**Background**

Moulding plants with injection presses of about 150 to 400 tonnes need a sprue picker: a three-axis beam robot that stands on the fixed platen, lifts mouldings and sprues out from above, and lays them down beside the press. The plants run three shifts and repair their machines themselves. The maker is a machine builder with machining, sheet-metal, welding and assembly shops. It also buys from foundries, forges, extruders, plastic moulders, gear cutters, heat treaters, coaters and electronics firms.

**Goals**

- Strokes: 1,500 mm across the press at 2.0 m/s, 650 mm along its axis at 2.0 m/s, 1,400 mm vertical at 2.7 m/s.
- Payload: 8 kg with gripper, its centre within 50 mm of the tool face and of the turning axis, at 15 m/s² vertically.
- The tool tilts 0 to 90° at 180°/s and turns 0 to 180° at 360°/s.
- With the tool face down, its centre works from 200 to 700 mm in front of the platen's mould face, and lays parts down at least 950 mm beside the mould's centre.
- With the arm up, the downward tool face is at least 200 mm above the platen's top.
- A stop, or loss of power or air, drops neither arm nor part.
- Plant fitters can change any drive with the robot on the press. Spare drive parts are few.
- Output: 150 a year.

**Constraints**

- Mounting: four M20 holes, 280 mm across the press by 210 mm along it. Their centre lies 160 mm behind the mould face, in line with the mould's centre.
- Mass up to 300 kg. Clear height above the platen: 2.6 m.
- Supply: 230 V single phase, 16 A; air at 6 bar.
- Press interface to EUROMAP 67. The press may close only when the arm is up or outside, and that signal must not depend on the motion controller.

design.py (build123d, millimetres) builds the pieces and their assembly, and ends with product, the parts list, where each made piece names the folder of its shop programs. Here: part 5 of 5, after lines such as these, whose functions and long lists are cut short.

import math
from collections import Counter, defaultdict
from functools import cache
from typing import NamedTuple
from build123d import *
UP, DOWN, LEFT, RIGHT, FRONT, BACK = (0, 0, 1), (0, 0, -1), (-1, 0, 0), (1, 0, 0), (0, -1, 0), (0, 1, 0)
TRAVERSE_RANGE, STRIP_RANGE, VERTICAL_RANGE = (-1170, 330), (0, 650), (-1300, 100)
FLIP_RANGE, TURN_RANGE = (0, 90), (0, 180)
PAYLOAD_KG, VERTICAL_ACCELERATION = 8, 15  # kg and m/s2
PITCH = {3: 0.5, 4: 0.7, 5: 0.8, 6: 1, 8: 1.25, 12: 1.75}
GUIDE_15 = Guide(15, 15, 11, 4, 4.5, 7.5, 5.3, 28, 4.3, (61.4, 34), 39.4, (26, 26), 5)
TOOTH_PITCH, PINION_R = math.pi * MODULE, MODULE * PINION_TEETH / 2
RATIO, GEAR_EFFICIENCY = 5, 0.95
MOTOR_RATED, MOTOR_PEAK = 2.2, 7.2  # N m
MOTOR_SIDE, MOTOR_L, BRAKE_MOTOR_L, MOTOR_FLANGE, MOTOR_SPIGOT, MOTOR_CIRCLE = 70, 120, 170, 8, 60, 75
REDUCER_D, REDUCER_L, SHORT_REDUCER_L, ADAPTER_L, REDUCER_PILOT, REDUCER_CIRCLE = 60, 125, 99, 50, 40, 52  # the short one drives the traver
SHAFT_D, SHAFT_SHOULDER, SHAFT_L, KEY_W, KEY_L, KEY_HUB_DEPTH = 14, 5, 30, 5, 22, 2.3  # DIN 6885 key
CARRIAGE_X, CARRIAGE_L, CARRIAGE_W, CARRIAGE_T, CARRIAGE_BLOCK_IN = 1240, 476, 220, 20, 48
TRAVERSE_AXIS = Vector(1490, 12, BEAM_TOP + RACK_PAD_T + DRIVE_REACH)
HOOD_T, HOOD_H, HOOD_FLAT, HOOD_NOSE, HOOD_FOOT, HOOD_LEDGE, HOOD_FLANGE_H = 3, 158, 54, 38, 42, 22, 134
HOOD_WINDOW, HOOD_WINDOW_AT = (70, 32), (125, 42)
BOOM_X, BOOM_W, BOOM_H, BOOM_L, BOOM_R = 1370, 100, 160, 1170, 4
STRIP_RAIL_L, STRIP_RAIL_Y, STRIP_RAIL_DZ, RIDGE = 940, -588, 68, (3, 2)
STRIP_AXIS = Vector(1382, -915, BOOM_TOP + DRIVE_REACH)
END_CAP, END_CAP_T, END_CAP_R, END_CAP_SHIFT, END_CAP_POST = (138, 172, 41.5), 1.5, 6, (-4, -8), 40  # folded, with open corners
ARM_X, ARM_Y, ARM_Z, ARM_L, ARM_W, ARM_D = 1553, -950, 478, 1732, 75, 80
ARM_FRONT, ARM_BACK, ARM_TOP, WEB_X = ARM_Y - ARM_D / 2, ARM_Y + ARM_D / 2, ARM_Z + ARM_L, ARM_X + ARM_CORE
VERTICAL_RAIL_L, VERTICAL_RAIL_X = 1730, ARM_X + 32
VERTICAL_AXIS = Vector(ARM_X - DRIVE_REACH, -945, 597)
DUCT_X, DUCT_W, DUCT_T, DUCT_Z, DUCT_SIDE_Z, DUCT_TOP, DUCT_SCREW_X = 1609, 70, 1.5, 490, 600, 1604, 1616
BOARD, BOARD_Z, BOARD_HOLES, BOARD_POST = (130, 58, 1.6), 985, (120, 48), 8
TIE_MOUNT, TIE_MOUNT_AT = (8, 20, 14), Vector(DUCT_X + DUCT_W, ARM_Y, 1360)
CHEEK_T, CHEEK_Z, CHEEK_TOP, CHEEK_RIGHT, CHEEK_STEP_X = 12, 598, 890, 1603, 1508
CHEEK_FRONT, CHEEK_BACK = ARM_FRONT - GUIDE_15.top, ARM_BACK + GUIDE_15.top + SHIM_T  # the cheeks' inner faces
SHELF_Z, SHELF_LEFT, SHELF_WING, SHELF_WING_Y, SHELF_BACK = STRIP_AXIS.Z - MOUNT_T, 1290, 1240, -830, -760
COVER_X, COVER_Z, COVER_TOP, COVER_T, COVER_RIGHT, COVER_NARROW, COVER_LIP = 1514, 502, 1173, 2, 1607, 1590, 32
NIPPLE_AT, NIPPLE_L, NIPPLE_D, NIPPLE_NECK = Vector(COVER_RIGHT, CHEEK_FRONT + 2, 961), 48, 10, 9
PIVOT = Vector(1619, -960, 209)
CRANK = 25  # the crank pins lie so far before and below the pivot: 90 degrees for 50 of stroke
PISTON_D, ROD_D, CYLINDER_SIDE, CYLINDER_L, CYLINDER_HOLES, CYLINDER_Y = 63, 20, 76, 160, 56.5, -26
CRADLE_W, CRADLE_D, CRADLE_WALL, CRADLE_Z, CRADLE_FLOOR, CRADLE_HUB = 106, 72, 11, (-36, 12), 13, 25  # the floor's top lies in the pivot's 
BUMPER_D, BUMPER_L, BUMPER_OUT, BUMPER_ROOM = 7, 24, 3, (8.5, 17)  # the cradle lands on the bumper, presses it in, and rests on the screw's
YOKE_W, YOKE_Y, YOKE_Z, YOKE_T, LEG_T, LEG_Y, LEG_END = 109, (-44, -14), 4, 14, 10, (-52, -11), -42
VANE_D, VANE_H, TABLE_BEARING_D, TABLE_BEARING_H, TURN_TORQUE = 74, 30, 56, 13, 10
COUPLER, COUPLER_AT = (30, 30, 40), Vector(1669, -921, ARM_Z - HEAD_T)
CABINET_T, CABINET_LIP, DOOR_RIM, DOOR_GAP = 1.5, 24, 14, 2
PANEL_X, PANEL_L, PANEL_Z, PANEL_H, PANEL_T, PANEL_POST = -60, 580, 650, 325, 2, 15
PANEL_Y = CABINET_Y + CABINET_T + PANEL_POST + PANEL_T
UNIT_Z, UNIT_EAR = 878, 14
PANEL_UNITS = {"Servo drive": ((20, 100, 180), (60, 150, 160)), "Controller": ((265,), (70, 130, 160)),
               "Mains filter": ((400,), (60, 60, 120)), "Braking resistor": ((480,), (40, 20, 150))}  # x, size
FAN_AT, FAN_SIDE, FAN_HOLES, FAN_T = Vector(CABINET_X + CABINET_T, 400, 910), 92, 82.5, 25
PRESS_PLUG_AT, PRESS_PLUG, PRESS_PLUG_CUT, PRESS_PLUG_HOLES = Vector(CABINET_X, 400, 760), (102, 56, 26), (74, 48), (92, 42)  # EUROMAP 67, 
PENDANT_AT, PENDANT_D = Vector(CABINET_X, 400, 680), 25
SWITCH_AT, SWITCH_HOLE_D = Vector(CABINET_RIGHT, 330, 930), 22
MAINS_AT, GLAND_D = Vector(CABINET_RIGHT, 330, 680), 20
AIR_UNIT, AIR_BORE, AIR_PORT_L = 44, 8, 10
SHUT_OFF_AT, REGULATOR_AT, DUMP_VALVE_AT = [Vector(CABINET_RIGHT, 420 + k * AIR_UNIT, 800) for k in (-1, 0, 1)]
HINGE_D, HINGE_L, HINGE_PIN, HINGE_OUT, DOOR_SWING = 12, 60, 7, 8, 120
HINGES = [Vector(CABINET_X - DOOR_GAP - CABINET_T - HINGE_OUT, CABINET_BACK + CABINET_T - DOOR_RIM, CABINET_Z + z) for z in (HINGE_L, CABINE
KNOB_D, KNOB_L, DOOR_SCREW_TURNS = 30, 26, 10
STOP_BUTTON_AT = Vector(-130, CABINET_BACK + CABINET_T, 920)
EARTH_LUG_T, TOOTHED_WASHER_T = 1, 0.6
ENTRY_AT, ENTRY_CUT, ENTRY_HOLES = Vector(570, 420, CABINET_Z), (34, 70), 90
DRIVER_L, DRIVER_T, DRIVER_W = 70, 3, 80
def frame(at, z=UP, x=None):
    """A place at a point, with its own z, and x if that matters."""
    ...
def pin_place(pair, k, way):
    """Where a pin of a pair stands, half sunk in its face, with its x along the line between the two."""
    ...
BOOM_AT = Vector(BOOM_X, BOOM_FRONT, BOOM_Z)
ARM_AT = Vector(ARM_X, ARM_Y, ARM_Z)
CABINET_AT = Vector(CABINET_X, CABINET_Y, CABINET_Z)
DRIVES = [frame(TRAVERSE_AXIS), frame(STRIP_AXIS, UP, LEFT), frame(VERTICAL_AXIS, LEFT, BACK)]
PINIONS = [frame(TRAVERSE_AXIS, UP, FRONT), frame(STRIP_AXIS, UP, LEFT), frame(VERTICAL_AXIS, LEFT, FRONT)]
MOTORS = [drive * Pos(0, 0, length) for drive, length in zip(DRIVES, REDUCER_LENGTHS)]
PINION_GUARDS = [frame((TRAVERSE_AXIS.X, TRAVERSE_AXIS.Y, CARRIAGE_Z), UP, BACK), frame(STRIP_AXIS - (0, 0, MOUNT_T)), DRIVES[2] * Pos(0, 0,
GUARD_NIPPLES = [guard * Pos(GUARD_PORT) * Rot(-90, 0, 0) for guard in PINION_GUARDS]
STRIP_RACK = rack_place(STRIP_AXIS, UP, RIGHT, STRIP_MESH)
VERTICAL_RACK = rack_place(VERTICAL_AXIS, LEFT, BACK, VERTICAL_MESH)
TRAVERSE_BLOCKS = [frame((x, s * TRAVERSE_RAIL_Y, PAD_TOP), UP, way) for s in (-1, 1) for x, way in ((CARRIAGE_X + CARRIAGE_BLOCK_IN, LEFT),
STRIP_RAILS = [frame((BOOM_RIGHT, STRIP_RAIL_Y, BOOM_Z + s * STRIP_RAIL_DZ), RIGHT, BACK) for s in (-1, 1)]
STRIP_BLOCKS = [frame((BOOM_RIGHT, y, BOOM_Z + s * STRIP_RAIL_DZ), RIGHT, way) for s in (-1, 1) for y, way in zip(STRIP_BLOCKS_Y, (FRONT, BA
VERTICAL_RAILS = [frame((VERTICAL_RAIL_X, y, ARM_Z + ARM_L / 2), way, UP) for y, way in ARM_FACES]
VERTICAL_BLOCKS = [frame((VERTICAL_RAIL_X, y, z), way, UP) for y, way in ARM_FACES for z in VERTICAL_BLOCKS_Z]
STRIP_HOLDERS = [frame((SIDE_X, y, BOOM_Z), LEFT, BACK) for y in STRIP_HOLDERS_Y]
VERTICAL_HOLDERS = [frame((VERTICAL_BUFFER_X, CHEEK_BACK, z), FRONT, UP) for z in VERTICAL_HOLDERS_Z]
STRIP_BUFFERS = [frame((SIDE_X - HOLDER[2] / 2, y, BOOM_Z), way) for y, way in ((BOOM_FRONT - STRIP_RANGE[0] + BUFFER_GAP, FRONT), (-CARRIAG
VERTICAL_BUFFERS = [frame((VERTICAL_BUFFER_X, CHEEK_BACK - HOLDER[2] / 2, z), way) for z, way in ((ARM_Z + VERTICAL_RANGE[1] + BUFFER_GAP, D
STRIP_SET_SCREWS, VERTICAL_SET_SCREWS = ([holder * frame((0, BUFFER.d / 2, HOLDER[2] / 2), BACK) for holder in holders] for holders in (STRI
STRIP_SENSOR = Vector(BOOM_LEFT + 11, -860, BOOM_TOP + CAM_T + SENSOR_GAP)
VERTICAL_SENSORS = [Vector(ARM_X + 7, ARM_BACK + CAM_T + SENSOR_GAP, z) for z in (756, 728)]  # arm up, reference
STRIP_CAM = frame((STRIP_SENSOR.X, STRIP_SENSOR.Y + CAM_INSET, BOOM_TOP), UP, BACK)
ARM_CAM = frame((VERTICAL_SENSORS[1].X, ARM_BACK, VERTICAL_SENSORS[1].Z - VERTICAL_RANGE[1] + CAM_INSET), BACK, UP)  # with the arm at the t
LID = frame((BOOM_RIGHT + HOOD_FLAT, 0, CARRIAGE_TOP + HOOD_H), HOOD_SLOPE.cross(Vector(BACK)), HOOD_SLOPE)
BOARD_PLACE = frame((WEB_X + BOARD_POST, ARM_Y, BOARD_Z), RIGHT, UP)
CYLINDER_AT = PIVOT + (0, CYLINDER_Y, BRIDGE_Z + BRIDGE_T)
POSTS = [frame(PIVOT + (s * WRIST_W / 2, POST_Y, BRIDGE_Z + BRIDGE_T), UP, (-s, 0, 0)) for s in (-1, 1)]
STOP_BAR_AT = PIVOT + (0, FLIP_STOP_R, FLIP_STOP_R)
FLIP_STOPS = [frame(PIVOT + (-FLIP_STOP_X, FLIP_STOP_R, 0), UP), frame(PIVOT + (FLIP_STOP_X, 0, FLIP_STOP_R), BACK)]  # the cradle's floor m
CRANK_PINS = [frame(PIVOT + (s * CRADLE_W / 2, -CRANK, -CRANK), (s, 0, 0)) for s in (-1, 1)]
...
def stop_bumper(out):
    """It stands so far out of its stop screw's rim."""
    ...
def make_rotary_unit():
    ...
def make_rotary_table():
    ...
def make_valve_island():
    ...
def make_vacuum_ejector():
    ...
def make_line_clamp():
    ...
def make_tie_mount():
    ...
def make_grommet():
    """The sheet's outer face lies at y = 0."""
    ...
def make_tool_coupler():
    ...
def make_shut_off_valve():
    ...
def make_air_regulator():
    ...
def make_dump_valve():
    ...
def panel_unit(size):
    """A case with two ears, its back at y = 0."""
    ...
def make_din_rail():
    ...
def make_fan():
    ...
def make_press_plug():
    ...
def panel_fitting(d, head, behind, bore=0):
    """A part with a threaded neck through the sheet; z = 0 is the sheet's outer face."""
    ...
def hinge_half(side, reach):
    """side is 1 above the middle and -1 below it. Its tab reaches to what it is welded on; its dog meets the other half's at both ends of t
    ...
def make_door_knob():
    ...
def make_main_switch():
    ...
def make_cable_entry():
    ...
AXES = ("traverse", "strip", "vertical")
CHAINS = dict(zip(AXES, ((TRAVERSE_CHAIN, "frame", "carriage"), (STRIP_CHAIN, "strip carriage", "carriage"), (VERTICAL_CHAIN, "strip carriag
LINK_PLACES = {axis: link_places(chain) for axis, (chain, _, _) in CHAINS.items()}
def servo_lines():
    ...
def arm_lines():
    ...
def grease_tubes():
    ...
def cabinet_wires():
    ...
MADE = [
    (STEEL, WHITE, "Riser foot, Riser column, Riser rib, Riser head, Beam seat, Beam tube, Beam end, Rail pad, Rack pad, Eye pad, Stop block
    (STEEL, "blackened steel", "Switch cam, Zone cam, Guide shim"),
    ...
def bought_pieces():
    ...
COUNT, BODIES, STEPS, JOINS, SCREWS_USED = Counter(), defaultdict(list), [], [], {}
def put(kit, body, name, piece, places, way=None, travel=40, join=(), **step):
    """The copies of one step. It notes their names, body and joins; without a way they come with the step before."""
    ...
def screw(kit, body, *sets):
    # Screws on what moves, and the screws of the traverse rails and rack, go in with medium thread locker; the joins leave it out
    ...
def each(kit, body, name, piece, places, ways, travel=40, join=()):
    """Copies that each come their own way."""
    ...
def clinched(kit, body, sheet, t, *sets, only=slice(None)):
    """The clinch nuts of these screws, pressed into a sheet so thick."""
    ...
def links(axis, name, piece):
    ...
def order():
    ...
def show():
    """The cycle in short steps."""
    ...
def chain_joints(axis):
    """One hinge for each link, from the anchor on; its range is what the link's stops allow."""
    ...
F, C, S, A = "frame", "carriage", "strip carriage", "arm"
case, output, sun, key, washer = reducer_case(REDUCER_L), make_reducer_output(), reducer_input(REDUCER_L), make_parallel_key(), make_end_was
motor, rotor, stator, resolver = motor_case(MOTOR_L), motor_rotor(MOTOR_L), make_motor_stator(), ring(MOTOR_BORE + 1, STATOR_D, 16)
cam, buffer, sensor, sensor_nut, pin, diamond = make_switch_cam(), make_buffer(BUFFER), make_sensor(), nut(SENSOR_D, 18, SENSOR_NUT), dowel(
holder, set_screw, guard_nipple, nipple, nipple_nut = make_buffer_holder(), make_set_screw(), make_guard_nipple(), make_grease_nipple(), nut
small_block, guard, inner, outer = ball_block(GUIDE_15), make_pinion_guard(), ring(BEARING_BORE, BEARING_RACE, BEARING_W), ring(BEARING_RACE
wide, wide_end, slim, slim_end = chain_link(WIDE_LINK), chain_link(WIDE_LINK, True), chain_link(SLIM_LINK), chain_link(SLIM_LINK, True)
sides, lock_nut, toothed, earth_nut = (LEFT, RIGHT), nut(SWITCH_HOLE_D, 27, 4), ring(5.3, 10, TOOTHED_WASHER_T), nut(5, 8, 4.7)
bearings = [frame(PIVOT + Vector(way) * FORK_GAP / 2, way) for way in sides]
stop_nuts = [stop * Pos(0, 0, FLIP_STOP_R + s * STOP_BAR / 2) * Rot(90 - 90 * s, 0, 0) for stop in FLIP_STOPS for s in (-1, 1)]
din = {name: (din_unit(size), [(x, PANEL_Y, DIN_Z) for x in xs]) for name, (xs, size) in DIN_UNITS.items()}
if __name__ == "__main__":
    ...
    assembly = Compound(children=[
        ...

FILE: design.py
        *put("rear gusset", C, "Rear gusset", make_rear_gusset(), [HOOD_AT], UP),  # Rear gusset
        *clinched("rear gusset", C, "Rear gusset-1", HOOD_T, LID_SCREWS, only=slice(1, 4, 2)),  # Clinch nut M4
        *put("rear gusset", C, "Grommet", make_grommet(), [HOOD_AT + (HOOD_WINDOW_AT[0], CARRIAGE_W / 2, HOOD_WINDOW_AT[1])], BACK, 15),  # Grommet
        *screw(None, C, HOOD_FOOT_SCREWS),  # Cap screw M6x16
        *put(None, C, "Buffer block", make_buffer_block(), [BUFFER_BLOCK_AT], path=[(0, 80, 0), (0, 0, 120)]),  # Buffer block
        *screw(None, C, HOOD_SIDE_SCREWS[0]),  # Cap screw M6x60
        *screw(None, C, HOOD_SIDE_SCREWS[1]),  # Cap screw M6x12
        *put("drive flange", C, "Drive flange", make_drive_flange(), [TRAVERSE_AXIS], UP),  # Drive flange
        *put("traverse drive", C, "Short reducer case", reducer_case(SHORT_REDUCER_L), [DRIVES[0]], UP),  # Short reducer case
        *put("traverse drive", "traverse pinion", "Short reducer output", output, [PINIONS[0]]),  # Short reducer output
        *put("traverse drive", "traverse rotor", "Short reducer input", reducer_input(SHORT_REDUCER_L), [DRIVES[0]]),  # Short reducer input
        *put("traverse drive", C, "Motor case", motor, [MOTORS[0]], UP),  # Motor case
        *put("traverse drive", C, "Motor stator", stator, [MOTORS[0]]),  # Motor stator

        *put("traverse drive", C, "Motor resolver", resolver, [MOTORS[0] * Pos(0, 0, MOTOR_L - 26)]),  # Motor resolver
        *put("traverse drive", "traverse rotor", "Motor rotor", rotor, [MOTORS[0]], join=("clamp", "Short reducer input-1")),  # Motor rotor
        *screw("traverse drive", C, MOTOR_SCREWS[0]),  # Cap screw M5x16
        *screw("traverse drive", "traverse rotor", HUB_SCREWS[0]),  # Cap screw M4x12
        *put("traverse drive", "traverse pinion", "Parallel key", key, [PINIONS[0]], FRONT, 10),  # Parallel key
        *screw("drive flange", C, REDUCER_SCREWS[0]),  # Cap screw M5x20
        *put("drive flange", "traverse pinion", "Pinion", make_pinion(), [PINIONS[0] * Pos(0, 0, -SHAFT_SHOULDER)], DOWN, join=("glue", "Short reducer output-1")),  # Pinion
        *put("drive flange", "traverse pinion", "Large washer", washer, PINION_SCREWS[0].places, DOWN),  # Large washer
        *screw("drive flange", "traverse pinion", PINION_SCREWS[0]),  # Countersunk screw M5x12
        *screw(None, C, FLANGE_SCREWS),  # Cap screw M6x20
        *put(None, C, "Tail plate", make_tail_plate(), [BOOM_AT + (0, BOOM_L, 0)], BACK),  # Tail plate
        *screw(None, C, TAIL_SCREWS),  # Cap screw M8x16
        *put(None, C, "Strip rail", rail(GUIDE_15, STRIP_RAIL_L), STRIP_RAILS, RIGHT),  # Strip rail
        *screw(None, C, STRIP_RAIL_SCREWS),  # Cap screw M4x16
        *put(None, C, "Strip rack", make_strip_rack(), [STRIP_RACK], UP),  # Strip rack
        *screw(None, C, STRIP_RACK_SCREWS),  # Cap screw M5x25
        *put(None, C, "Switch cam", cam, [STRIP_CAM], UP),  # Switch cam
        *screw(None, C, STRIP_CAM_SCREWS),  # Countersunk screw M4x12
        *put(None, C, "Strip tray", make_strip_tray(), [STRIP_TRAY_AT], LEFT),  # Strip tray
        *screw(None, C, STRIP_TRAY_SCREWS),  # Button screw M5x10

        # The strip carriage, with the strip and vertical drives.
        *put(None, S, "Strip block", small_block, STRIP_BLOCKS, FRONT, 280),  # Strip block
        *put("side plate", S, "Side plate", make_side_plate(), [SIDE_AT], UP),  # Side plate
        *put("side plate", S, "Dowel", pin, [pin_place(REAR_CHEEK_DOWELS, 0, RIGHT)], RIGHT, join=("press", "Side plate-1")),  # Dowel
        *put("side plate", S, "Diamond pin", diamond, [pin_place(REAR_CHEEK_DOWELS, 1, RIGHT)], RIGHT, join=("press", "Side plate-1")),  # Diamond pin
        *put("rear cheek", S, "Rear cheek", make_rear_cheek(), [REAR_CHEEK_AT], RIGHT),  # Rear cheek
        *put("rear cheek", S, "Safety switch", sensor, [frame(VERTICAL_SENSORS[0], BACK)], BACK),  # Safety switch
        *put("rear cheek", S, "Proximity switch", sensor, [frame(VERTICAL_SENSORS[1], BACK)], BACK),  # Proximity switch
        *each("rear cheek", S, "Sensor nut", sensor_nut, [frame((spot.X, y, spot.Z), way, UP) for spot in VERTICAL_SENSORS for y, way in ((CHEEK_BACK, FRONT), (CHEEK_BACK + CHEEK_T, BACK))], (FRONT, BACK) * 2),  # Sensor nut
        *put("rear cheek", S, "Buffer holder", holder, VERTICAL_HOLDERS, FRONT),  # Buffer holder
        *screw("rear cheek", S, VERTICAL_HOLDER_SCREWS),  # Cap screw M8x25
        *each("rear cheek", S, "Buffer", buffer, VERTICAL_BUFFERS, (DOWN, UP), 130),  # Buffer
        *put("rear cheek", S, "Set screw", set_screw, VERTICAL_SET_SCREWS, LEFT, 25),  # Set screw
        *screw("side plate", S, REAR_CHEEK_SCREWS),  # Cap screw M6x25
        *put("side plate", S, "Buffer holder", holder, STRIP_HOLDERS, LEFT),  # Buffer holder
        *screw("side plate", S, STRIP_HOLDER_SCREWS),  # Cap screw M8x25
        *each("side plate", S, "Buffer", buffer, STRIP_BUFFERS, (FRONT, BACK), 130),  # Buffer
        *put("side plate", S, "Set screw", set_screw, STRIP_SET_SCREWS, DOWN, 25),  # Set screw
        *put("side plate", S, "Dowel", pin, [pin_place(SHELF_DOWELS, 0, UP)], UP, join=("press", "Side plate-1")),  # Dowel
        *put("side plate", S, "Diamond pin", diamond, [pin_place(SHELF_DOWELS, 1, UP)], UP, join=("press", "Side plate-1")),  # Diamond pin
        *screw(None, S, STRIP_BLOCK_SCREWS),  # Cap screw M4x16
        *put("strip motor plate", S, "Strip motor plate", make_strip_motor_plate(), [STRIP_AXIS], UP),  # Strip motor plate
        *put("strip motor plate", S, "Proximity switch", sensor, [STRIP_SENSOR], UP, 60),  # Proximity switch
        *each("strip motor plate", S, "Sensor nut", sensor_nut, [frame((STRIP_SENSOR.X, STRIP_SENSOR.Y, z), way) for z, way in ((SHELF_Z, DOWN), (STRIP_AXIS.Z, UP))], (DOWN, UP)),  # Sensor nut
        *put("strip drive", S, "Reducer case", case, [DRIVES[1]], UP),  # Reducer case
        *put("strip drive", "strip pinion", "Reducer output", output, [PINIONS[1]]),  # Reducer output
        *put("strip drive", "strip rotor", "Reducer input", sun, [DRIVES[1]]),  # Reducer input
        *put("strip drive", S, "Motor case", motor, [MOTORS[1]], UP),  # Motor case
        *put("strip drive", S, "Motor stator", stator, [MOTORS[1]]),  # Motor stator
        *put("strip drive", S, "Motor resolver", resolver, [MOTORS[1] * Pos(0, 0, MOTOR_L - 26)]),  # Motor resolver
        *put("strip drive", "strip rotor", "Motor rotor", rotor, [MOTORS[1]], join=("clamp", "Reducer input-1")),  # Motor rotor
        *screw("strip drive", S, MOTOR_SCREWS[1]),  # Cap screw M5x16
        *screw("strip drive", "strip rotor", HUB_SCREWS[1]),  # Cap screw M4x12
        *put("strip drive", "strip pinion", "Parallel key", key, [PINIONS[1]], LEFT, 10),  # Parallel key
        *screw("strip motor plate", S, REDUCER_SCREWS[1]),  # Cap screw M5x20
        *put("strip motor plate", "strip pinion", "Pinion", make_pinion(), [PINIONS[1] * Pos(0, 0, -SHAFT_SHOULDER)], DOWN, join=("glue", "Reducer output-1")),  # Pinion
        *put("strip motor plate", "strip pinion", "Large washer", washer, PINION_SCREWS[1].places, DOWN),  # Large washer
        *screw("strip motor plate", "strip pinion", PINION_SCREWS[1]),  # Countersunk screw M5x12
        *put("strip motor plate", S, "Pinion guard", guard, PINION_GUARDS[1:2], DOWN),  # Pinion guard
        *screw("strip motor plate", S, PINION_GUARD_SCREWS[1]),  # Cap screw M4x20
        *put("strip motor plate", S, "Guard nipple", guard_nipple, GUARD_NIPPLES[1:2], BACK, 15),  # Guard nipple
        *screw(None, S, SHELF_SCREWS),  # Cap screw M6x16
        *put("vertical motor plate", S, "Vertical motor plate", make_vertical_motor_plate(), [VERTICAL_AXIS], UP),  # Vertical motor plate
        *put("vertical drive", S, "Reducer case", case, [DRIVES[2]], LEFT),  # Reducer case
        *put("vertical drive", "vertical pinion", "Reducer output", output, [PINIONS[2]]),  # Reducer output
        *put("vertical drive", "vertical rotor", "Reducer input", sun, [DRIVES[2]]),  # Reducer input
        *put("vertical drive", S, "Brake motor case", motor_case(BRAKE_MOTOR_L), [MOTORS[2]], LEFT),  # Brake motor case
        *put("vertical drive", S, "Brake motor stator", stator, [MOTORS[2]]),  # Brake motor stator
        *put("vertical drive", S, "Brake motor resolver", resolver, [MOTORS[2] * Pos(0, 0, BRAKE_MOTOR_L - 26)]),  # Brake motor resolver
        *put("vertical drive", S, "Brake", ring(MOTOR_BORE + 1, STATOR_D, 38), [MOTORS[2] * Pos(0, 0, 90)]),  # Brake
        *put("vertical drive", "vertical rotor", "Brake motor rotor", motor_rotor(BRAKE_MOTOR_L), [MOTORS[2]], join=("clamp", "Reducer input-2")),  # Brake motor rotor
        *screw("vertical drive", S, MOTOR_SCREWS[2]),  # Cap screw M5x16
        *screw("vertical drive", "vertical rotor", HUB_SCREWS[2]),  # Cap screw M4x12
        *put("vertical drive", "vertical pinion", "Parallel key", key, [PINIONS[2]], FRONT, 10),  # Parallel key
        *screw("vertical motor plate", S, REDUCER_SCREWS[2]),  # Cap screw M5x20
        *put("vertical motor plate", "vertical pinion", "Pinion", make_pinion(), [PINIONS[2] * Pos(0, 0, -SHAFT_SHOULDER)], RIGHT, join=("glue", "Reducer output-2")),  # Pinion
        *put("vertical motor plate", "vertical pinion", "Large washer", washer, PINION_SCREWS[2].places, RIGHT),  # Large washer
        *screw("vertical motor plate", "vertical pinion", PINION_SCREWS[2]),  # Countersunk screw M5x12
        *put("vertical motor plate", S, "Pinion guard", guard, PINION_GUARDS[2:], RIGHT),  # Pinion guard
        *screw("vertical motor plate", S, PINION_GUARD_SCREWS[2]),  # Cap screw M4x20
        *put("vertical motor plate", S, "Guard nipple", guard_nipple, GUARD_NIPPLES[2:], DOWN, 15),  # Guard nipple
        *put(None, S, "Front cheek", make_front_cheek(), [SIDE_AT], FRONT),  # Front cheek
        *screw(None, S, FRONT_CHEEK_SCREWS),  # Cap screw M8x20
        *put(None, S, "Dowel", pin, [frame(spot, BACK) for spot in BLOCK_DOWELS], FRONT, join=("press", "Front cheek-1")),  # Dowel
        *screw(None, S, *MOUNT_SCREWS),  # Cap screw M6x16
        *put(None, S, "Cable guard", make_cable_guard(), [GUARD_AT], UP, 60),  # Cable guard
        *screw(None, S, GUARD_SCREWS),  # Button screw M5x12
        *put(None, C, "End plate", make_end_plate(), [BOOM_AT], FRONT),  # End plate
        *screw(None, C, END_SCREWS),  # Cap screw M8x25
        *screw(None, C, LUG_SCREW),  # Cap screw M8x10

        # The arm slides in between the cheeks, with room to spare, until its front blocks meet their dowels; the shims then fill the gap.
        *put("arm", A, "Arm profile", make_arm_profile(), [ARM_AT], UP),  # Arm profile
        *each("arm", A, "Vertical rail", rail(GUIDE_15, VERTICAL_RAIL_L), VERTICAL_RAILS, (FRONT, BACK)),  # Vertical rail
        *screw("arm", A, *VERTICAL_RAIL_SCREWS),  # Cap screw M4x16
        *put("arm", S, "Vertical block", small_block, VERTICAL_BLOCKS, DOWN, 450),  # Vertical block
        *put("arm", A, "Vertical rack", make_vertical_rack(), [VERTICAL_RACK], LEFT),  # Vertical rack
        *screw("arm", A, VERTICAL_RACK_SCREWS),  # Cap screw M5x25
        *put("arm", A, "Switch cam", cam, [ARM_CAM], BACK),  # Switch cam
        *screw("arm", A, ARM_CAM_SCREWS),  # Countersunk screw M4x12
        *put("arm", A, "Top stop", make_top_stop(), [(ARM_X, ARM_Y, ARM_TOP)], UP),  # Top stop
        *screw("arm", A, TOP_STOP_SCREWS),  # Countersunk screw M6x35
        *put("arm", A, "Wrist head", make_wrist_head(), [ARM_AT], DOWN),  # Wrist head
        *screw("arm", A, HEAD_SCREWS),  # Cap screw M6x25
        *screw(None, S, VERTICAL_BLOCK_SCREWS[0]),  # Cap screw M4x10
        *put(None, S, "Guide shim", make_guide_shim(), [place * Pos(0, 0, GUIDE_15.top) for place in VERTICAL_BLOCKS[2:]], RIGHT, 50),  # Guide shim
        *screw(None, S, VERTICAL_BLOCK_SCREWS[1]),  # Cap screw M4x12

        # The wrist.
        *put("wrist", A, "Fork bridge", make_fork_bridge(), [BRIDGE_AT], UP),  # Fork bridge
        *put("wrist", A, "Flip cylinder", make_flip_cylinder(), [CYLINDER_AT], UP, 80),  # Flip cylinder
        *put("wrist", "piston", "Flip piston", make_flip_piston(), [CYLINDER_AT]),  # Flip piston
        *put("wrist", A, "Reed switch", make_reed_switch(), [CYLINDER_AT + (GROOVE_X, CYLINDER_SIDE / 2, PISTON_Z + PISTON_L / 2 + z) for z in (0, 2 * CRANK)]),  # Reed switch
        *put("wrist", A, "Cushion needle", make_cushion_needle(), [frame(CYLINDER_AT + spot, BACK) for spot in NEEDLES]),  # Cushion needle
        *screw("wrist", A, CYLINDER_SCREWS),  # Cap screw M8x20
        *each("wrist", A, "Wrist post", make_wrist_post(), POSTS, sides),  # Wrist post
        *screw("wrist", A, POST_FOOT_SCREWS),  # Cap screw M6x20
        *put("crosshead", "piston", "Crosshead", make_crosshead(), ROD_SCREW.seats, DOWN),  # Crosshead
        *each("crosshead", "piston", "Dowel", pin, [frame(spot - Vector(way) * DOWEL_L / 2, way) for spot, way in zip(LEG_DOWELS, sides)], sides, 40, ("press", "Crosshead-1")),  # Dowel
        *screw("wrist", "piston", ROD_SCREW),  # Countersunk screw M8x30
        *put("cradle", "cradle", "Cradle", make_cradle(), [PIVOT], UP),  # Cradle
        *each("cradle", "cradle", "Trunnion", make_trunnion(), [frame(PIVOT + Vector(way) * CRADLE_W / 2, way) for way in sides], sides, 40, ("press", "Cradle-1")),  # Trunnion
        *put("cradle", "cradle", "Crank pin", make_crank_pin(), CRANK_PINS[:1], LEFT, 20),  # Crank pin
        *put("cradle", "cradle", "Crank roller", make_crank_roller(), CRANK_PINS[:1]),  # Crank roller
        *put("cradle", "cradle", "Crank pin", make_crank_pin(), CRANK_PINS[1:], RIGHT, 20),  # Crank pin
        *put("cradle", "cradle", "Crank roller", make_crank_roller(), CRANK_PINS[1:]),  # Crank roller
        *put("cradle", "cradle", "Rotary unit", make_rotary_unit(), [PIVOT], DOWN, 70),  # Rotary unit
        *put("cradle", "tool", "Rotary table", make_rotary_table(), [PIVOT]),  # Rotary table
        *screw("cradle", "cradle", ROTARY_SCREWS),  # Cap screw M6x16
        *each("wrist", "piston", "Yoke leg", make_yoke_leg(), [LEG_AT - (YOKE_W + LEG_T, 0, 0), LEG_AT], sides),  # Yoke leg
        *screw("wrist", "piston", *LEG_SCREWS),  # Button screw M5x20
        *put("left prong", A, "Left prong", make_left_prong(), [bearings[0].position], LEFT),  # Left prong
        *put("left prong", A, "Bearing outer ring", outer, bearings[:1], RIGHT, 15, ("press", "Left prong-1")),  # Bearing outer ring
        *put("left prong", "cradle", "Bearing inner ring", inner, bearings[:1], join=("press", "Trunnion-1")),  # Bearing inner ring
        *put("right prong", A, "Right prong", make_right_prong(), [PRONG_AT], RIGHT),  # Right prong
        *put("right prong", A, "Bearing outer ring", outer, bearings[1:], LEFT, 15, ("press", "Right prong-1")),  # Bearing outer ring
        *put("right prong", "cradle", "Bearing inner ring", inner, bearings[1:], join=("press", "Trunnion-2")),  # Bearing inner ring
        *screw("wrist", A, *PRONG_SCREWS),  # Cap screw M6x20
        *put("stop bar", A, "Stop bar", make_stop_bar(), [STOP_BAR_AT], UP),  # Stop bar
        *put("stop bar", A, "Flip stop", make_flip_stop(), FLIP_STOPS[:1], UP, 60),  # Flip stop
        *put("stop bar", A, "Squeezed bumper", stop_bumper(0), FLIP_STOPS[:1]),  # Squeezed bumper
        *put("stop bar", A, "Flip stop", make_flip_stop(), FLIP_STOPS[1:], BACK, 60),  # Flip stop
        *put("stop bar", A, "Stop bumper", stop_bumper(BUMPER_OUT), FLIP_STOPS[1:]),  # Stop bumper
        *each("stop bar", A, "Stop nut", sensor_nut, stop_nuts, (DOWN, UP, FRONT, BACK)),  # Stop nut
        *screw("wrist", A, *STOP_BAR_SCREWS),  # Cap screw M5x16
        *put("wrist", "tool", "Tool plate", make_tool_plate(), [TOOL_AT], DOWN),  # Tool plate
        *screw("wrist", "tool", TOOL_SCREWS),  # Cap screw M5x16
        *screw(None, A, *POST_TOP_SCREWS),  # Cap screw M6x16
        *put(None, A, "Tool coupler", make_tool_coupler(), [COUPLER_AT], BACK),  # Tool coupler
        *screw(None, A, COUPLER_SCREWS),  # Cap screw M4x20

        # Valves and board in the arm's recess.
        *put(None, A, "Valve island", make_valve_island(), [ISLAND_AT], RIGHT),  # Valve island
        *screw(None, A, ISLAND_SCREWS),  # Cap screw M4x12
        *put(None, A, "Vacuum ejector", make_vacuum_ejector(), [EJECTOR_AT], RIGHT),  # Vacuum ejector
        *screw(None, A, EJECTOR_SCREWS),  # Cap screw M4x25
        *put(None, A, "Line clamp", make_line_clamp(), [CLAMP_AT], RIGHT),  # Line clamp
        *screw(None, A, CLAMP_SCREWS),  # Cap screw M4x12
        *put(None, A, "Board post", standoff(3, 5.5, BOARD_POST, 6), BOARD_POSTS.places, RIGHT),  # Board post
        *put(None, A, "Valve board", make_valve_board(), [BOARD_PLACE], RIGHT),  # Valve board
        *screw(None, A, BOARD_SCREWS),  # Button screw M3x6

        # The traverse tray and the cabinet; the cabinet's ends are TIG welded in.
        *put(None, F, "Traverse tray", make_traverse_tray(), [TRAY_AT], BACK),  # Traverse tray
        *screw(None, F, TRAY_SCREWS),  # Button screw M6x10
        *put(None, F, "Earth lug", ring(6.4, 12, EARTH_LUG_T), [frame(BEAM_EARTH_SCREW.seats[0] - (0, EARTH_LUG_T, 0), BACK)], BACK),  # Earth lug
        *screw(None, F, BEAM_EARTH_SCREW),  # Button screw M6x8
        *put(None, F, "Cabinet arm", make_cabinet_arm(), CABINET_ARMS, BACK),  # Cabinet arm
        *screw(None, F, CABINET_ARM_SCREWS),  # Cap screw M6x12
        *put("cabinet", F, "Cabinet body", make_cabinet_body(), [CABINET_AT], UP),  # Cabinet body
        *clinched("cabinet", F, "Cabinet body-1", CABINET_T, CABINET_SCREWS),  # Clinch nut M5
        *clinched("cabinet", F, "Cabinet body-1", CABINET_T, DOOR_SCREWS),  # Clinch nut M4
        *put("cabinet", F, "Cabinet left end", make_cabinet_left_end(), [CABINET_AT], LEFT, join=("weld", "Cabinet body-1")),  # Cabinet left end
        *put("cabinet", F, "Cabinet right end", make_cabinet_right_end(), [RIGHT_END_AT], RIGHT, join=("weld", "Cabinet body-1")),  # Cabinet right end
        *put("cabinet", F, "Lower hinge half", hinge_half(-1, HINGE_OUT + CABINET_T + DOOR_GAP), HINGES, LEFT, join=("weld", "Cabinet left end-1")),  # Lower hinge half
        *put("cabinet", "door", "Upper hinge half", hinge_half(1, HINGE_OUT), HINGES, join=("weld", "Cabinet door-1")),  # Upper hinge half
        *put("cabinet", F, "Roof brace", make_roof_brace(), [BRACE_AT], DOWN),  # Roof brace
        *screw("cabinet", F, BRACE_SCREWS),  # Button screw M4x8
        *put("cabinet", F, "Fan", make_fan(), [FAN_AT], RIGHT),  # Fan
        *screw("cabinet", F, FAN_SCREWS),  # Button screw M4x8
        *put("cabinet", F, "Press plug", make_press_plug(), [PRESS_PLUG_AT], LEFT),  # Press plug
        *screw("cabinet", F, PRESS_PLUG_SCREWS),  # Button screw M4x8
        *put("cabinet", F, "Shut-off valve", make_shut_off_valve(), [SHUT_OFF_AT], RIGHT),  # Shut-off valve
        *put("cabinet", F, "Air regulator", make_air_regulator(), [REGULATOR_AT], RIGHT, 60),  # Air regulator
        *put("cabinet", F, "Dump valve", make_dump_valve(), [DUMP_VALVE_AT], RIGHT, 60),  # Dump valve
        *screw("cabinet", F, AIR_UNIT_SCREWS),  # Button screw M4x8

        *put("cabinet", F, "Pendant socket", panel_fitting(PENDANT_D, [(32, 0), (32, 4), (24, 4), (24, 20)], 18), [frame(PENDANT_AT, LEFT)], LEFT),  # Pendant socket
        *put("cabinet", F, "Lock nut M25", nut(PENDANT_D, 30, 4), [frame(PENDANT_AT + (CABINET_T, 0, 0), RIGHT)], RIGHT),  # Lock nut M25
        *put("cabinet", F, "Mains gland", panel_fitting(GLAND_D, [(27, 0), (27, 5), (24, 5), (24, 22), (17, 28)], 10, 10.2), [frame(MAINS_AT, RIGHT)], RIGHT),  # Mains gland
        *put("cabinet", F, "Lock nut M20", nut(GLAND_D, 24, 4), [frame(MAINS_AT - (CABINET_T, 0, 0), LEFT)], LEFT),  # Lock nut M20
        *put("cabinet", F, "Main switch", make_main_switch(), [frame(SWITCH_AT, RIGHT)], RIGHT, 70),  # Main switch
        *put("cabinet", F, "Lock nut M22", lock_nut, [frame(SWITCH_AT - (CABINET_T, 0, 0), LEFT)], LEFT, 70),  # Lock nut M22
        *put("cabinet", F, "Cable entry", make_cable_entry(), [ENTRY_AT + (0, 0, CABINET_T)], UP),  # Cable entry
        *screw("cabinet", F, ENTRY_SCREWS),  # Button screw M4x8
        *screw("cabinet", F, EARTH_SCREW),  # Button screw M5x10
        *put("cabinet", F, "Toothed washer", toothed, [EARTH_SCREW.seats[0] + (0, 0, CABINET_T)], UP),  # Toothed washer
        *put("cabinet", F, "Earth nut", earth_nut, [EARTH_SCREW.seats[0] + (0, 0, CABINET_T + TOOTHED_WASHER_T)], UP),  # Earth nut
        *put("panel", F, "Mounting panel", make_mounting_panel(), [PANEL_AT], BACK),  # Mounting panel
        *clinched("panel", F, "Mounting panel-1", PANEL_T, UNIT_SCREWS, DIN_SCREWS),  # Clinch nut M4
        *put("panel", F, "Panel post", standoff(5, 8, PANEL_POST, 0), [frame(spot + (0, CABINET_T, 0), BACK) for spot in PANEL_FRONT_SCREWS.seats], FRONT),  # Panel post
        *screw("panel", F, PANEL_BACK_SCREWS),  # Button screw M5x8
        *put("panel", F, "DIN rail", make_din_rail(), [DIN_AT], BACK),  # DIN rail
        *screw("panel", F, DIN_SCREWS),  # Button screw M4x6
        *put("panel", F, "Interface relays", *din["Interface relays"], BACK, join=("snap", "DIN rail-1")),  # Interface relays
        *put("panel", F, "Safety relay", *din["Safety relay"], BACK, join=("snap", "DIN rail-1")),  # Safety relay
        *put("panel", F, "Zone relay", *din["Zone relay"], BACK, join=("snap", "DIN rail-1")),  # Zone relay
        *put("panel", F, "Power supply", *din["Power supply"], BACK, join=("snap", "DIN rail-1")),  # Power supply
        *put("panel", F, "Contactor", *din["Contactor"], BACK, join=("snap", "DIN rail-1")),  # Contactor
        *put("panel", F, "Breaker", *din["Breaker"], BACK, join=("snap", "DIN rail-1")),  # Breaker
        *put("panel", F, "Earth terminal", *din["Earth terminal"], BACK, join=("snap", "DIN rail-1")),  # Earth terminal
        *put("panel", F, "Servo drive", panel_unit(PANEL_UNITS["Servo drive"][1]), [(x, PANEL_Y, UNIT_Z) for x in PANEL_UNITS["Servo drive"][0]], BACK),  # Servo drive
        *put("panel", F, "Controller", panel_unit(PANEL_UNITS["Controller"][1]), [(x, PANEL_Y, UNIT_Z) for x in PANEL_UNITS["Controller"][0]], BACK),  # Controller
        *put("panel", F, "Mains filter", panel_unit(PANEL_UNITS["Mains filter"][1]), [(x, PANEL_Y, UNIT_Z) for x in PANEL_UNITS["Mains filter"][0]], BACK),  # Mains filter
        *put("panel", F, "Braking resistor", panel_unit(PANEL_UNITS["Braking resistor"][1]), [(x, PANEL_Y, UNIT_Z) for x in PANEL_UNITS["Braking resistor"][0]], BACK),  # Braking resistor
        *screw("panel", F, UNIT_SCREWS),  # Button screw M4x8
        *screw("cabinet", F, PANEL_FRONT_SCREWS),  # Button screw M5x8
        *screw(None, F, CABINET_SCREWS),  # Cap screw M5x10

        # The three chains; their links snap together.
        *put(None, F, "Wide end link", wide_end, LINK_PLACES["traverse"][:1], UP),  # Wide end link
        *screw(None, F, TRAVERSE_CHAIN_SCREWS[0]),  # Button screw M4x6
        *put("chain driver", C, "Chain driver", make_chain_driver(), [DRIVER_AT], BACK),  # Chain driver
        *put("chain driver", C, "Grease nipple", nipple, [frame(DRIVER_NIPPLE_AT, BACK)], BACK),  # Grease nipple
        *put("chain driver", C, "Nipple nut", nipple_nut, [frame(DRIVER_NIPPLE_AT - (0, DRIVER_T, 0), FRONT)], FRONT, 15),  # Nipple nut
        *screw(None, C, DRIVER_SCREWS),  # Cap screw M5x12
        *put(None, C, "Wide end link", wide_end, LINK_PLACES["traverse"][-1:], BACK, 100),  # Wide end link
        *screw(None, C, TRAVERSE_CHAIN_SCREWS[1]),  # Button screw M4x8
        *links("traverse", "Wide link", wide),  # Wide link
        *put(None, C, "Wide end link", wide_end, LINK_PLACES["strip"][-1:], UP),  # Wide end link
        *screw(None, C, STRIP_CHAIN_SCREWS[0]),  # Button screw M4x6
        *put(None, S, "Wide end link", wide_end, LINK_PLACES["strip"][:1], LEFT, 100),  # Wide end link
        *screw(None, S, STRIP_CHAIN_SCREWS[1]),  # Button screw M4x16
        *links("strip", "Wide link", wide),  # Wide link
        *put("duct", A, "Duct", make_duct(), [DUCT_AT], RIGHT),  # Duct
        *put("duct", A, "Tie mount", make_tie_mount(), [TIE_MOUNT_AT - (DUCT_T, 0, 0)], LEFT),  # Tie mount
        *screw("duct", A, TIE_SCREW),  # Button screw M4x8
        *screw(None, A, *DUCT_SCREWS),  # Button screw M4x8
        *put(None, A, "Duct collar", make_duct_collar(), [COLLAR_AT], RIGHT),  # Duct collar
        *screw(None, A, *COLLAR_SCREWS),  # Button screw M4x8
        *put(None, A, "Chain shield", make_chain_shield(), [SHIELD_AT], FRONT),  # Chain shield
        *screw(None, A, SHIELD_SCREWS),  # Button screw M4x8
        *put(None, S, "Chain hanger", make_chain_hanger(), [HANGER_AT], UP),  # Chain hanger
        *screw(None, S, HANGER_SCREWS),  # Cap screw M6x12
        *put(None, S, "Slim end link", slim_end, LINK_PLACES["vertical"][:1], UP, 60),  # Slim end link
        *screw(None, S, VERTICAL_CHAIN_SCREWS[0]),  # Button screw M4x8
        *put(None, A, "Slim end link", slim_end, LINK_PLACES["vertical"][-1:], BACK, 100),  # Slim end link
        *screw(None, A, VERTICAL_CHAIN_SCREWS[1]),  # Button screw M4x6
        *links("vertical", "Slim link", slim),  # Slim link

        # Covers.
        *put("guide cover", S, "Guide cover", make_guide_cover(), [COVER_AT], UP),  # Guide cover
        *clinched("guide cover", S, "Guide cover-1", COVER_T, COVER_SCREWS, COVER_FOOT_SCREW),  # Clinch nut M4
        *put("guide cover", S, "Grease nipple", nipple, [frame(NIPPLE_AT, RIGHT)], RIGHT),  # Grease nipple
        *put("guide cover", S, "Nipple nut", nipple_nut, [frame(NIPPLE_AT - (COVER_T, 0, 0), LEFT, UP)], LEFT, 15),  # Nipple nut
        *screw(None, S, COVER_SCREWS, COVER_FOOT_SCREW),  # Button screw M4x16
        *put(None, C, "Hood lid", make_hood_lid(), [LID], RIGHT, 250),  # Hood lid
        *screw(None, C, LID_SCREWS),  # Button screw M4x8
        *put(None, C, "Cap post", standoff(4, 7, END_CAP_POST, 8), END_CAP_POSTS.places, FRONT),  # Cap post
        *put(None, C, "End cap", make_end_cap(), [CAP_AT], FRONT, 60),  # End cap
        *screw(None, C, END_CAP_SCREWS),  # Button screw M4x8
        *put("door", "door", "Cabinet door", make_cabinet_door(), [DOOR], BACK),  # Cabinet door
        *put("door", "door", "Stop button", panel_fitting(SWITCH_HOLE_D, [(30, 0), (30, 12), (20, 12), (20, 20), (40, 20), (40, 28), (28, 34)], 48), [frame(STOP_BUTTON_AT, BACK)], BACK, 60),  # Stop button
        *put("door", "door", "Lock nut M22", lock_nut, [frame(STOP_BUTTON_AT - (0, CABINET_T, 0), FRONT)], FRONT, 60),  # Lock nut M22
        *screw("door", "door", DOOR_EARTH_SCREW),  # Button screw M5x10
        *put("door", "door", "Toothed washer", toothed, nut_places(DOOR_EARTH_SCREW, 0), FRONT),  # Toothed washer
        *put("door", "door", "Earth nut", earth_nut, nut_places(DOOR_EARTH_SCREW, TOOTHED_WASHER_T), FRONT),  # Earth nut
        *put("door", "door", "Door knob", make_door_knob(), nut_places(KNOB_SCREW, 0), BACK),  # Door knob
        *screw("door", "door", KNOB_SCREW),  # Button screw M5x10
        *screw(None, "lower door screw", DOOR_SCREWS._replace(seats=DOOR_SCREWS.seats[:1])),  # Button screw M4x8
        *screw(None, "upper door screw", DOOR_SCREWS._replace(seats=DOOR_SCREWS.seats[1:])),  # Button screw M4x8
    ])

    PULL = RATIO * GEAR_EFFICIENCY * 1000 / PINION_R  # N at the rack for 1 N m of the motor
    SLIDES = [("traverse", F, C, RIGHT, TRAVERSE_RANGE, TRAVERSE_BLOCKS[0], -1, 2000), ("strip", C, S, BACK, STRIP_RANGE, STRIP_BLOCKS[0], 1, 2000),
              ("vertical", S, A, UP, VERTICAL_RANGE, VERTICAL_BLOCKS[0], 1, 2700)]
    FLIP_TORQUE = round(0.6 * math.pi * (PISTON_D ** 2 - ROD_D ** 2) / 4 * CRANK / 1000)  # at 6 bar, at the ends of the swing; the rated load at full acceleration takes 28 N m
    DOOR_FASTENERS = ("lower door screw", "upper door screw")

    product = {
        "name": "Three-axis servo beam robot for injection presses",
        "yearly": 150,
        "pieces": {**{name: {"folder": name.lower().replace(" ", "_"), "material": material, "finish": finish} for material, finish, names in MADE for name in names.split(", ")},
                   **bought_pieces(), **SCREWS_USED},
        "bodies": dict(BODIES),
        "joins": JOINS,
        "joints": [
            *[{"name": axis, "type": "slide", "on": on, "moves": moves, "at": tuple(guide.position), "axis": way, "range": span} for axis, on, moves, way, span, guide, _, _ in SLIDES],
            {"name": "flip", "type": "hinge", "on": A, "moves": "cradle", "at": tuple(PIVOT), "axis": LEFT, "range": FLIP_RANGE},
            {"name": "turn", "type": "hinge", "on": "cradle", "moves": "tool", "at": tuple(TOOL_AT), "axis": UP, "range": TURN_RANGE},
            {"name": "flip piston", "type": "slide", "on": A, "moves": "piston", "at": tuple(CYLINDER_AT), "axis": UP, "range": [0, 2 * CRANK]},
            {"name": "door", "type": "hinge", "on": F, "moves": "door", "at": tuple(HINGES[0]), "axis": UP, "range": [0, DOOR_SWING], "after": dict.fromkeys(DOOR_FASTENERS, 360 * DOOR_SCREW_TURNS), "holds_by": "hand"},
            *[{"name": name, "type": "screw", "on": F, "moves": name, "at": tuple(at), "axis": BACK, "pitch": PITCH[4], "range": [0, 360 * DOOR_SCREW_TURNS], "comes_out": True}
              for name, at in zip(DOOR_FASTENERS, DOOR_SCREWS.seats)],
            *[{"name": f"{axis} {part}", "type": "hinge", "on": on, "moves": f"{axis} {part}", "at": tuple(drive.position), "axis": outward(drive)}
              for axis, on, drive in zip(AXES, (C, S, S), DRIVES) for part in ("pinion", "rotor")],
            *[joint for axis in AXES for joint in chain_joints(axis)],
        ],
        "stops": [{"joint": "flip", "at": angle, "between": ["Cradle-1", f"Flip stop-{k}"]} for k, angle in enumerate(FLIP_RANGE, 1)],
        "bends": [["Stop bumper-1", "Cradle-1"]],
        "loops": [{"between": ["piston", "cradle"], "type": "slot", "along": BACK, "at": tuple(PIVOT + (0, -CRANK, -CRANK)), "axis": RIGHT},
                  *[{"between": [f"{axis} link {chain.links}", last], "at": tuple(LINK_PLACES[axis][-1].position), "axis": tuple(Vector(chain.way).cross(Vector(chain.side)))}
                    for axis, (chain, _, last) in CHAINS.items()]],
        "couples": [couple for k, ((axis, *_, sense, _), reducer) in enumerate(zip(SLIDES, ("Short reducer {}-1", "Reducer {}-1", "Reducer {}-2")), 1) for couple in (
            {"follows": f"{axis} pinion", "drive": axis, "ratio": sense * math.degrees(1 / PINION_R), "between": [f"Pinion-{k}", f"{axis.title()} rack-1"]},
            {"follows": f"{axis} rotor", "drive": f"{axis} pinion", "ratio": RATIO, "between": [reducer.format("input"), reducer.format("output")], "unit": True})],
        "drives": [
            *[{"joint": axis, "by": by, "rated": round(MOTOR_RATED * PULL), "peak": round(MOTOR_PEAK * PULL), "speed": speed, "brake": axis == "vertical"} for (axis, *_, speed), by in
              zip(SLIDES, (["Motor case-1", "Motor rotor-1"], ["Motor case-2", "Motor rotor-2"], ["Brake motor case-1", "Brake motor rotor-1"]))],
            {"joint": "flip", "by": ["Flip cylinder-1", "Flip piston-1"], "rated": FLIP_TORQUE, "peak": FLIP_TORQUE, "speed": 180},
            {"joint": "turn", "by": ["Rotary unit-1", "Rotary table-1"], "rated": TURN_TORQUE, "peak": TURN_TORQUE, "speed": 360},
        ],
        "tools": [{"on": "Tool plate-1", "at": tuple(TOOL_AT), "payload_kg": PAYLOAD_KG}],  # at full acceleration, its centre within 50 of the tool face
        # Supply rails
        #   230 V 16 A: mains gland, main switch, breaker, filter, two contactors in series, three servo drives (6 A, 18 A peak); earth from the gland to the stud in the cabinet's floor, and on to the door, the beam, and by the earth terminal to the panel and the filter.
        #   325 V DC link: two cables join the three drives; the braking resistor hangs on it, by the third drive's chopper.
        #   24 V 5 A from the power supply: controller, safety relay, zone relay, interface relays, fan, switches, and the valve board's logic through the bus cable.
        #   24 V through the safety relay: contactor coils, brake, dump valve, and the valve coils by the coil supply line.
        #   5 V 0.1 A on the valve board, for its processor and its RS-485 transceiver.
        #   Air, 6 bar: lockable shut-off valve, regulator, dump valve, 8 mm hose through the three chains, valve island.
        # Loads and their lines
        #   Traverse, strip and vertical motor: each its own drive, by a power cable 4 x 1.5 mm2 with the earth core (orange) and a resolver cable (grey).
        #   Brake: the vertical drive's brake output, by a pair in that power cable; the safety relay cuts its supply.
        #   Three reference switches: controller inputs, each by a 4 mm lead.
        #   Arm-up and outside-the-press safety switches: two channels each into the zone relay, whose contacts give the press plug "mould area free" without the controller.
        #   Flip, turn, vacuum and grip valves: two outputs of the valve board each; without current they stay as they are. Wrist, vacuum and pressure switches, tool signals: its inputs, each lead by its own plug.
        #   Vacuum: two hoses from its valve to the ejector. The release valve shuts by its spring, so the cups let go only while there is air, and hold when it is let off.
        #   Stop button, the pendant's stop and enabling switch, the press's stop and guard gates: two channels each, by their own cables, into the safety relay; it passes the robot's stop back to the press plug.
        #   A stop: at once the relay cuts the valve coils, vents the air, and has the controller brake the three axes; check valves hold wrist and grip.
        #   After 0.3 s it takes the torque off all three drives and drops the brake and both contactors. It is reset from the pendant, and only if both contactors have opened.
        #   The traverse and strip drives cut out by themselves at 2.1 m/s, 4560 rpm of the motor.
        #   Without power each drive shorts its motor, which brakes it. The press's other signals: press plug, interface relays, controller. Fan: the 24 V supply.
        #   The pendant and the lead to the press plug in from outside and are left out
        "cables": [*servo_lines(), *arm_lines(), *grease_tubes(), *cabinet_wires()],
        "order": order(),
        "show": show(),
        "spec": {"grams": 235000, "volts": 230, "watts": 3000,
                 "loads": [{"on": "Tool plate-1", "newtons": round(PAYLOAD_KG * (9.81 + VERTICAL_ACCELERATION)), "way": DOWN, "at": tuple(TOOL_AT)}],
                 "flows": [{"of": "air", "bar": 6, "in": tuple(SHUT_OFF_AT + (AIR_UNIT / 2, -AIR_UNIT / 2 - 6, 0)), "out": tuple(COUPLER_AT + (-7, 0, -COUPLER[2] - 4)), "bore": 4}]},
        "stands": False, "mounted": ["Riser foot-1"], "edge": [0, -1, 160],  # four M20 screws of the press hold it; it works inside the press's fence
    }
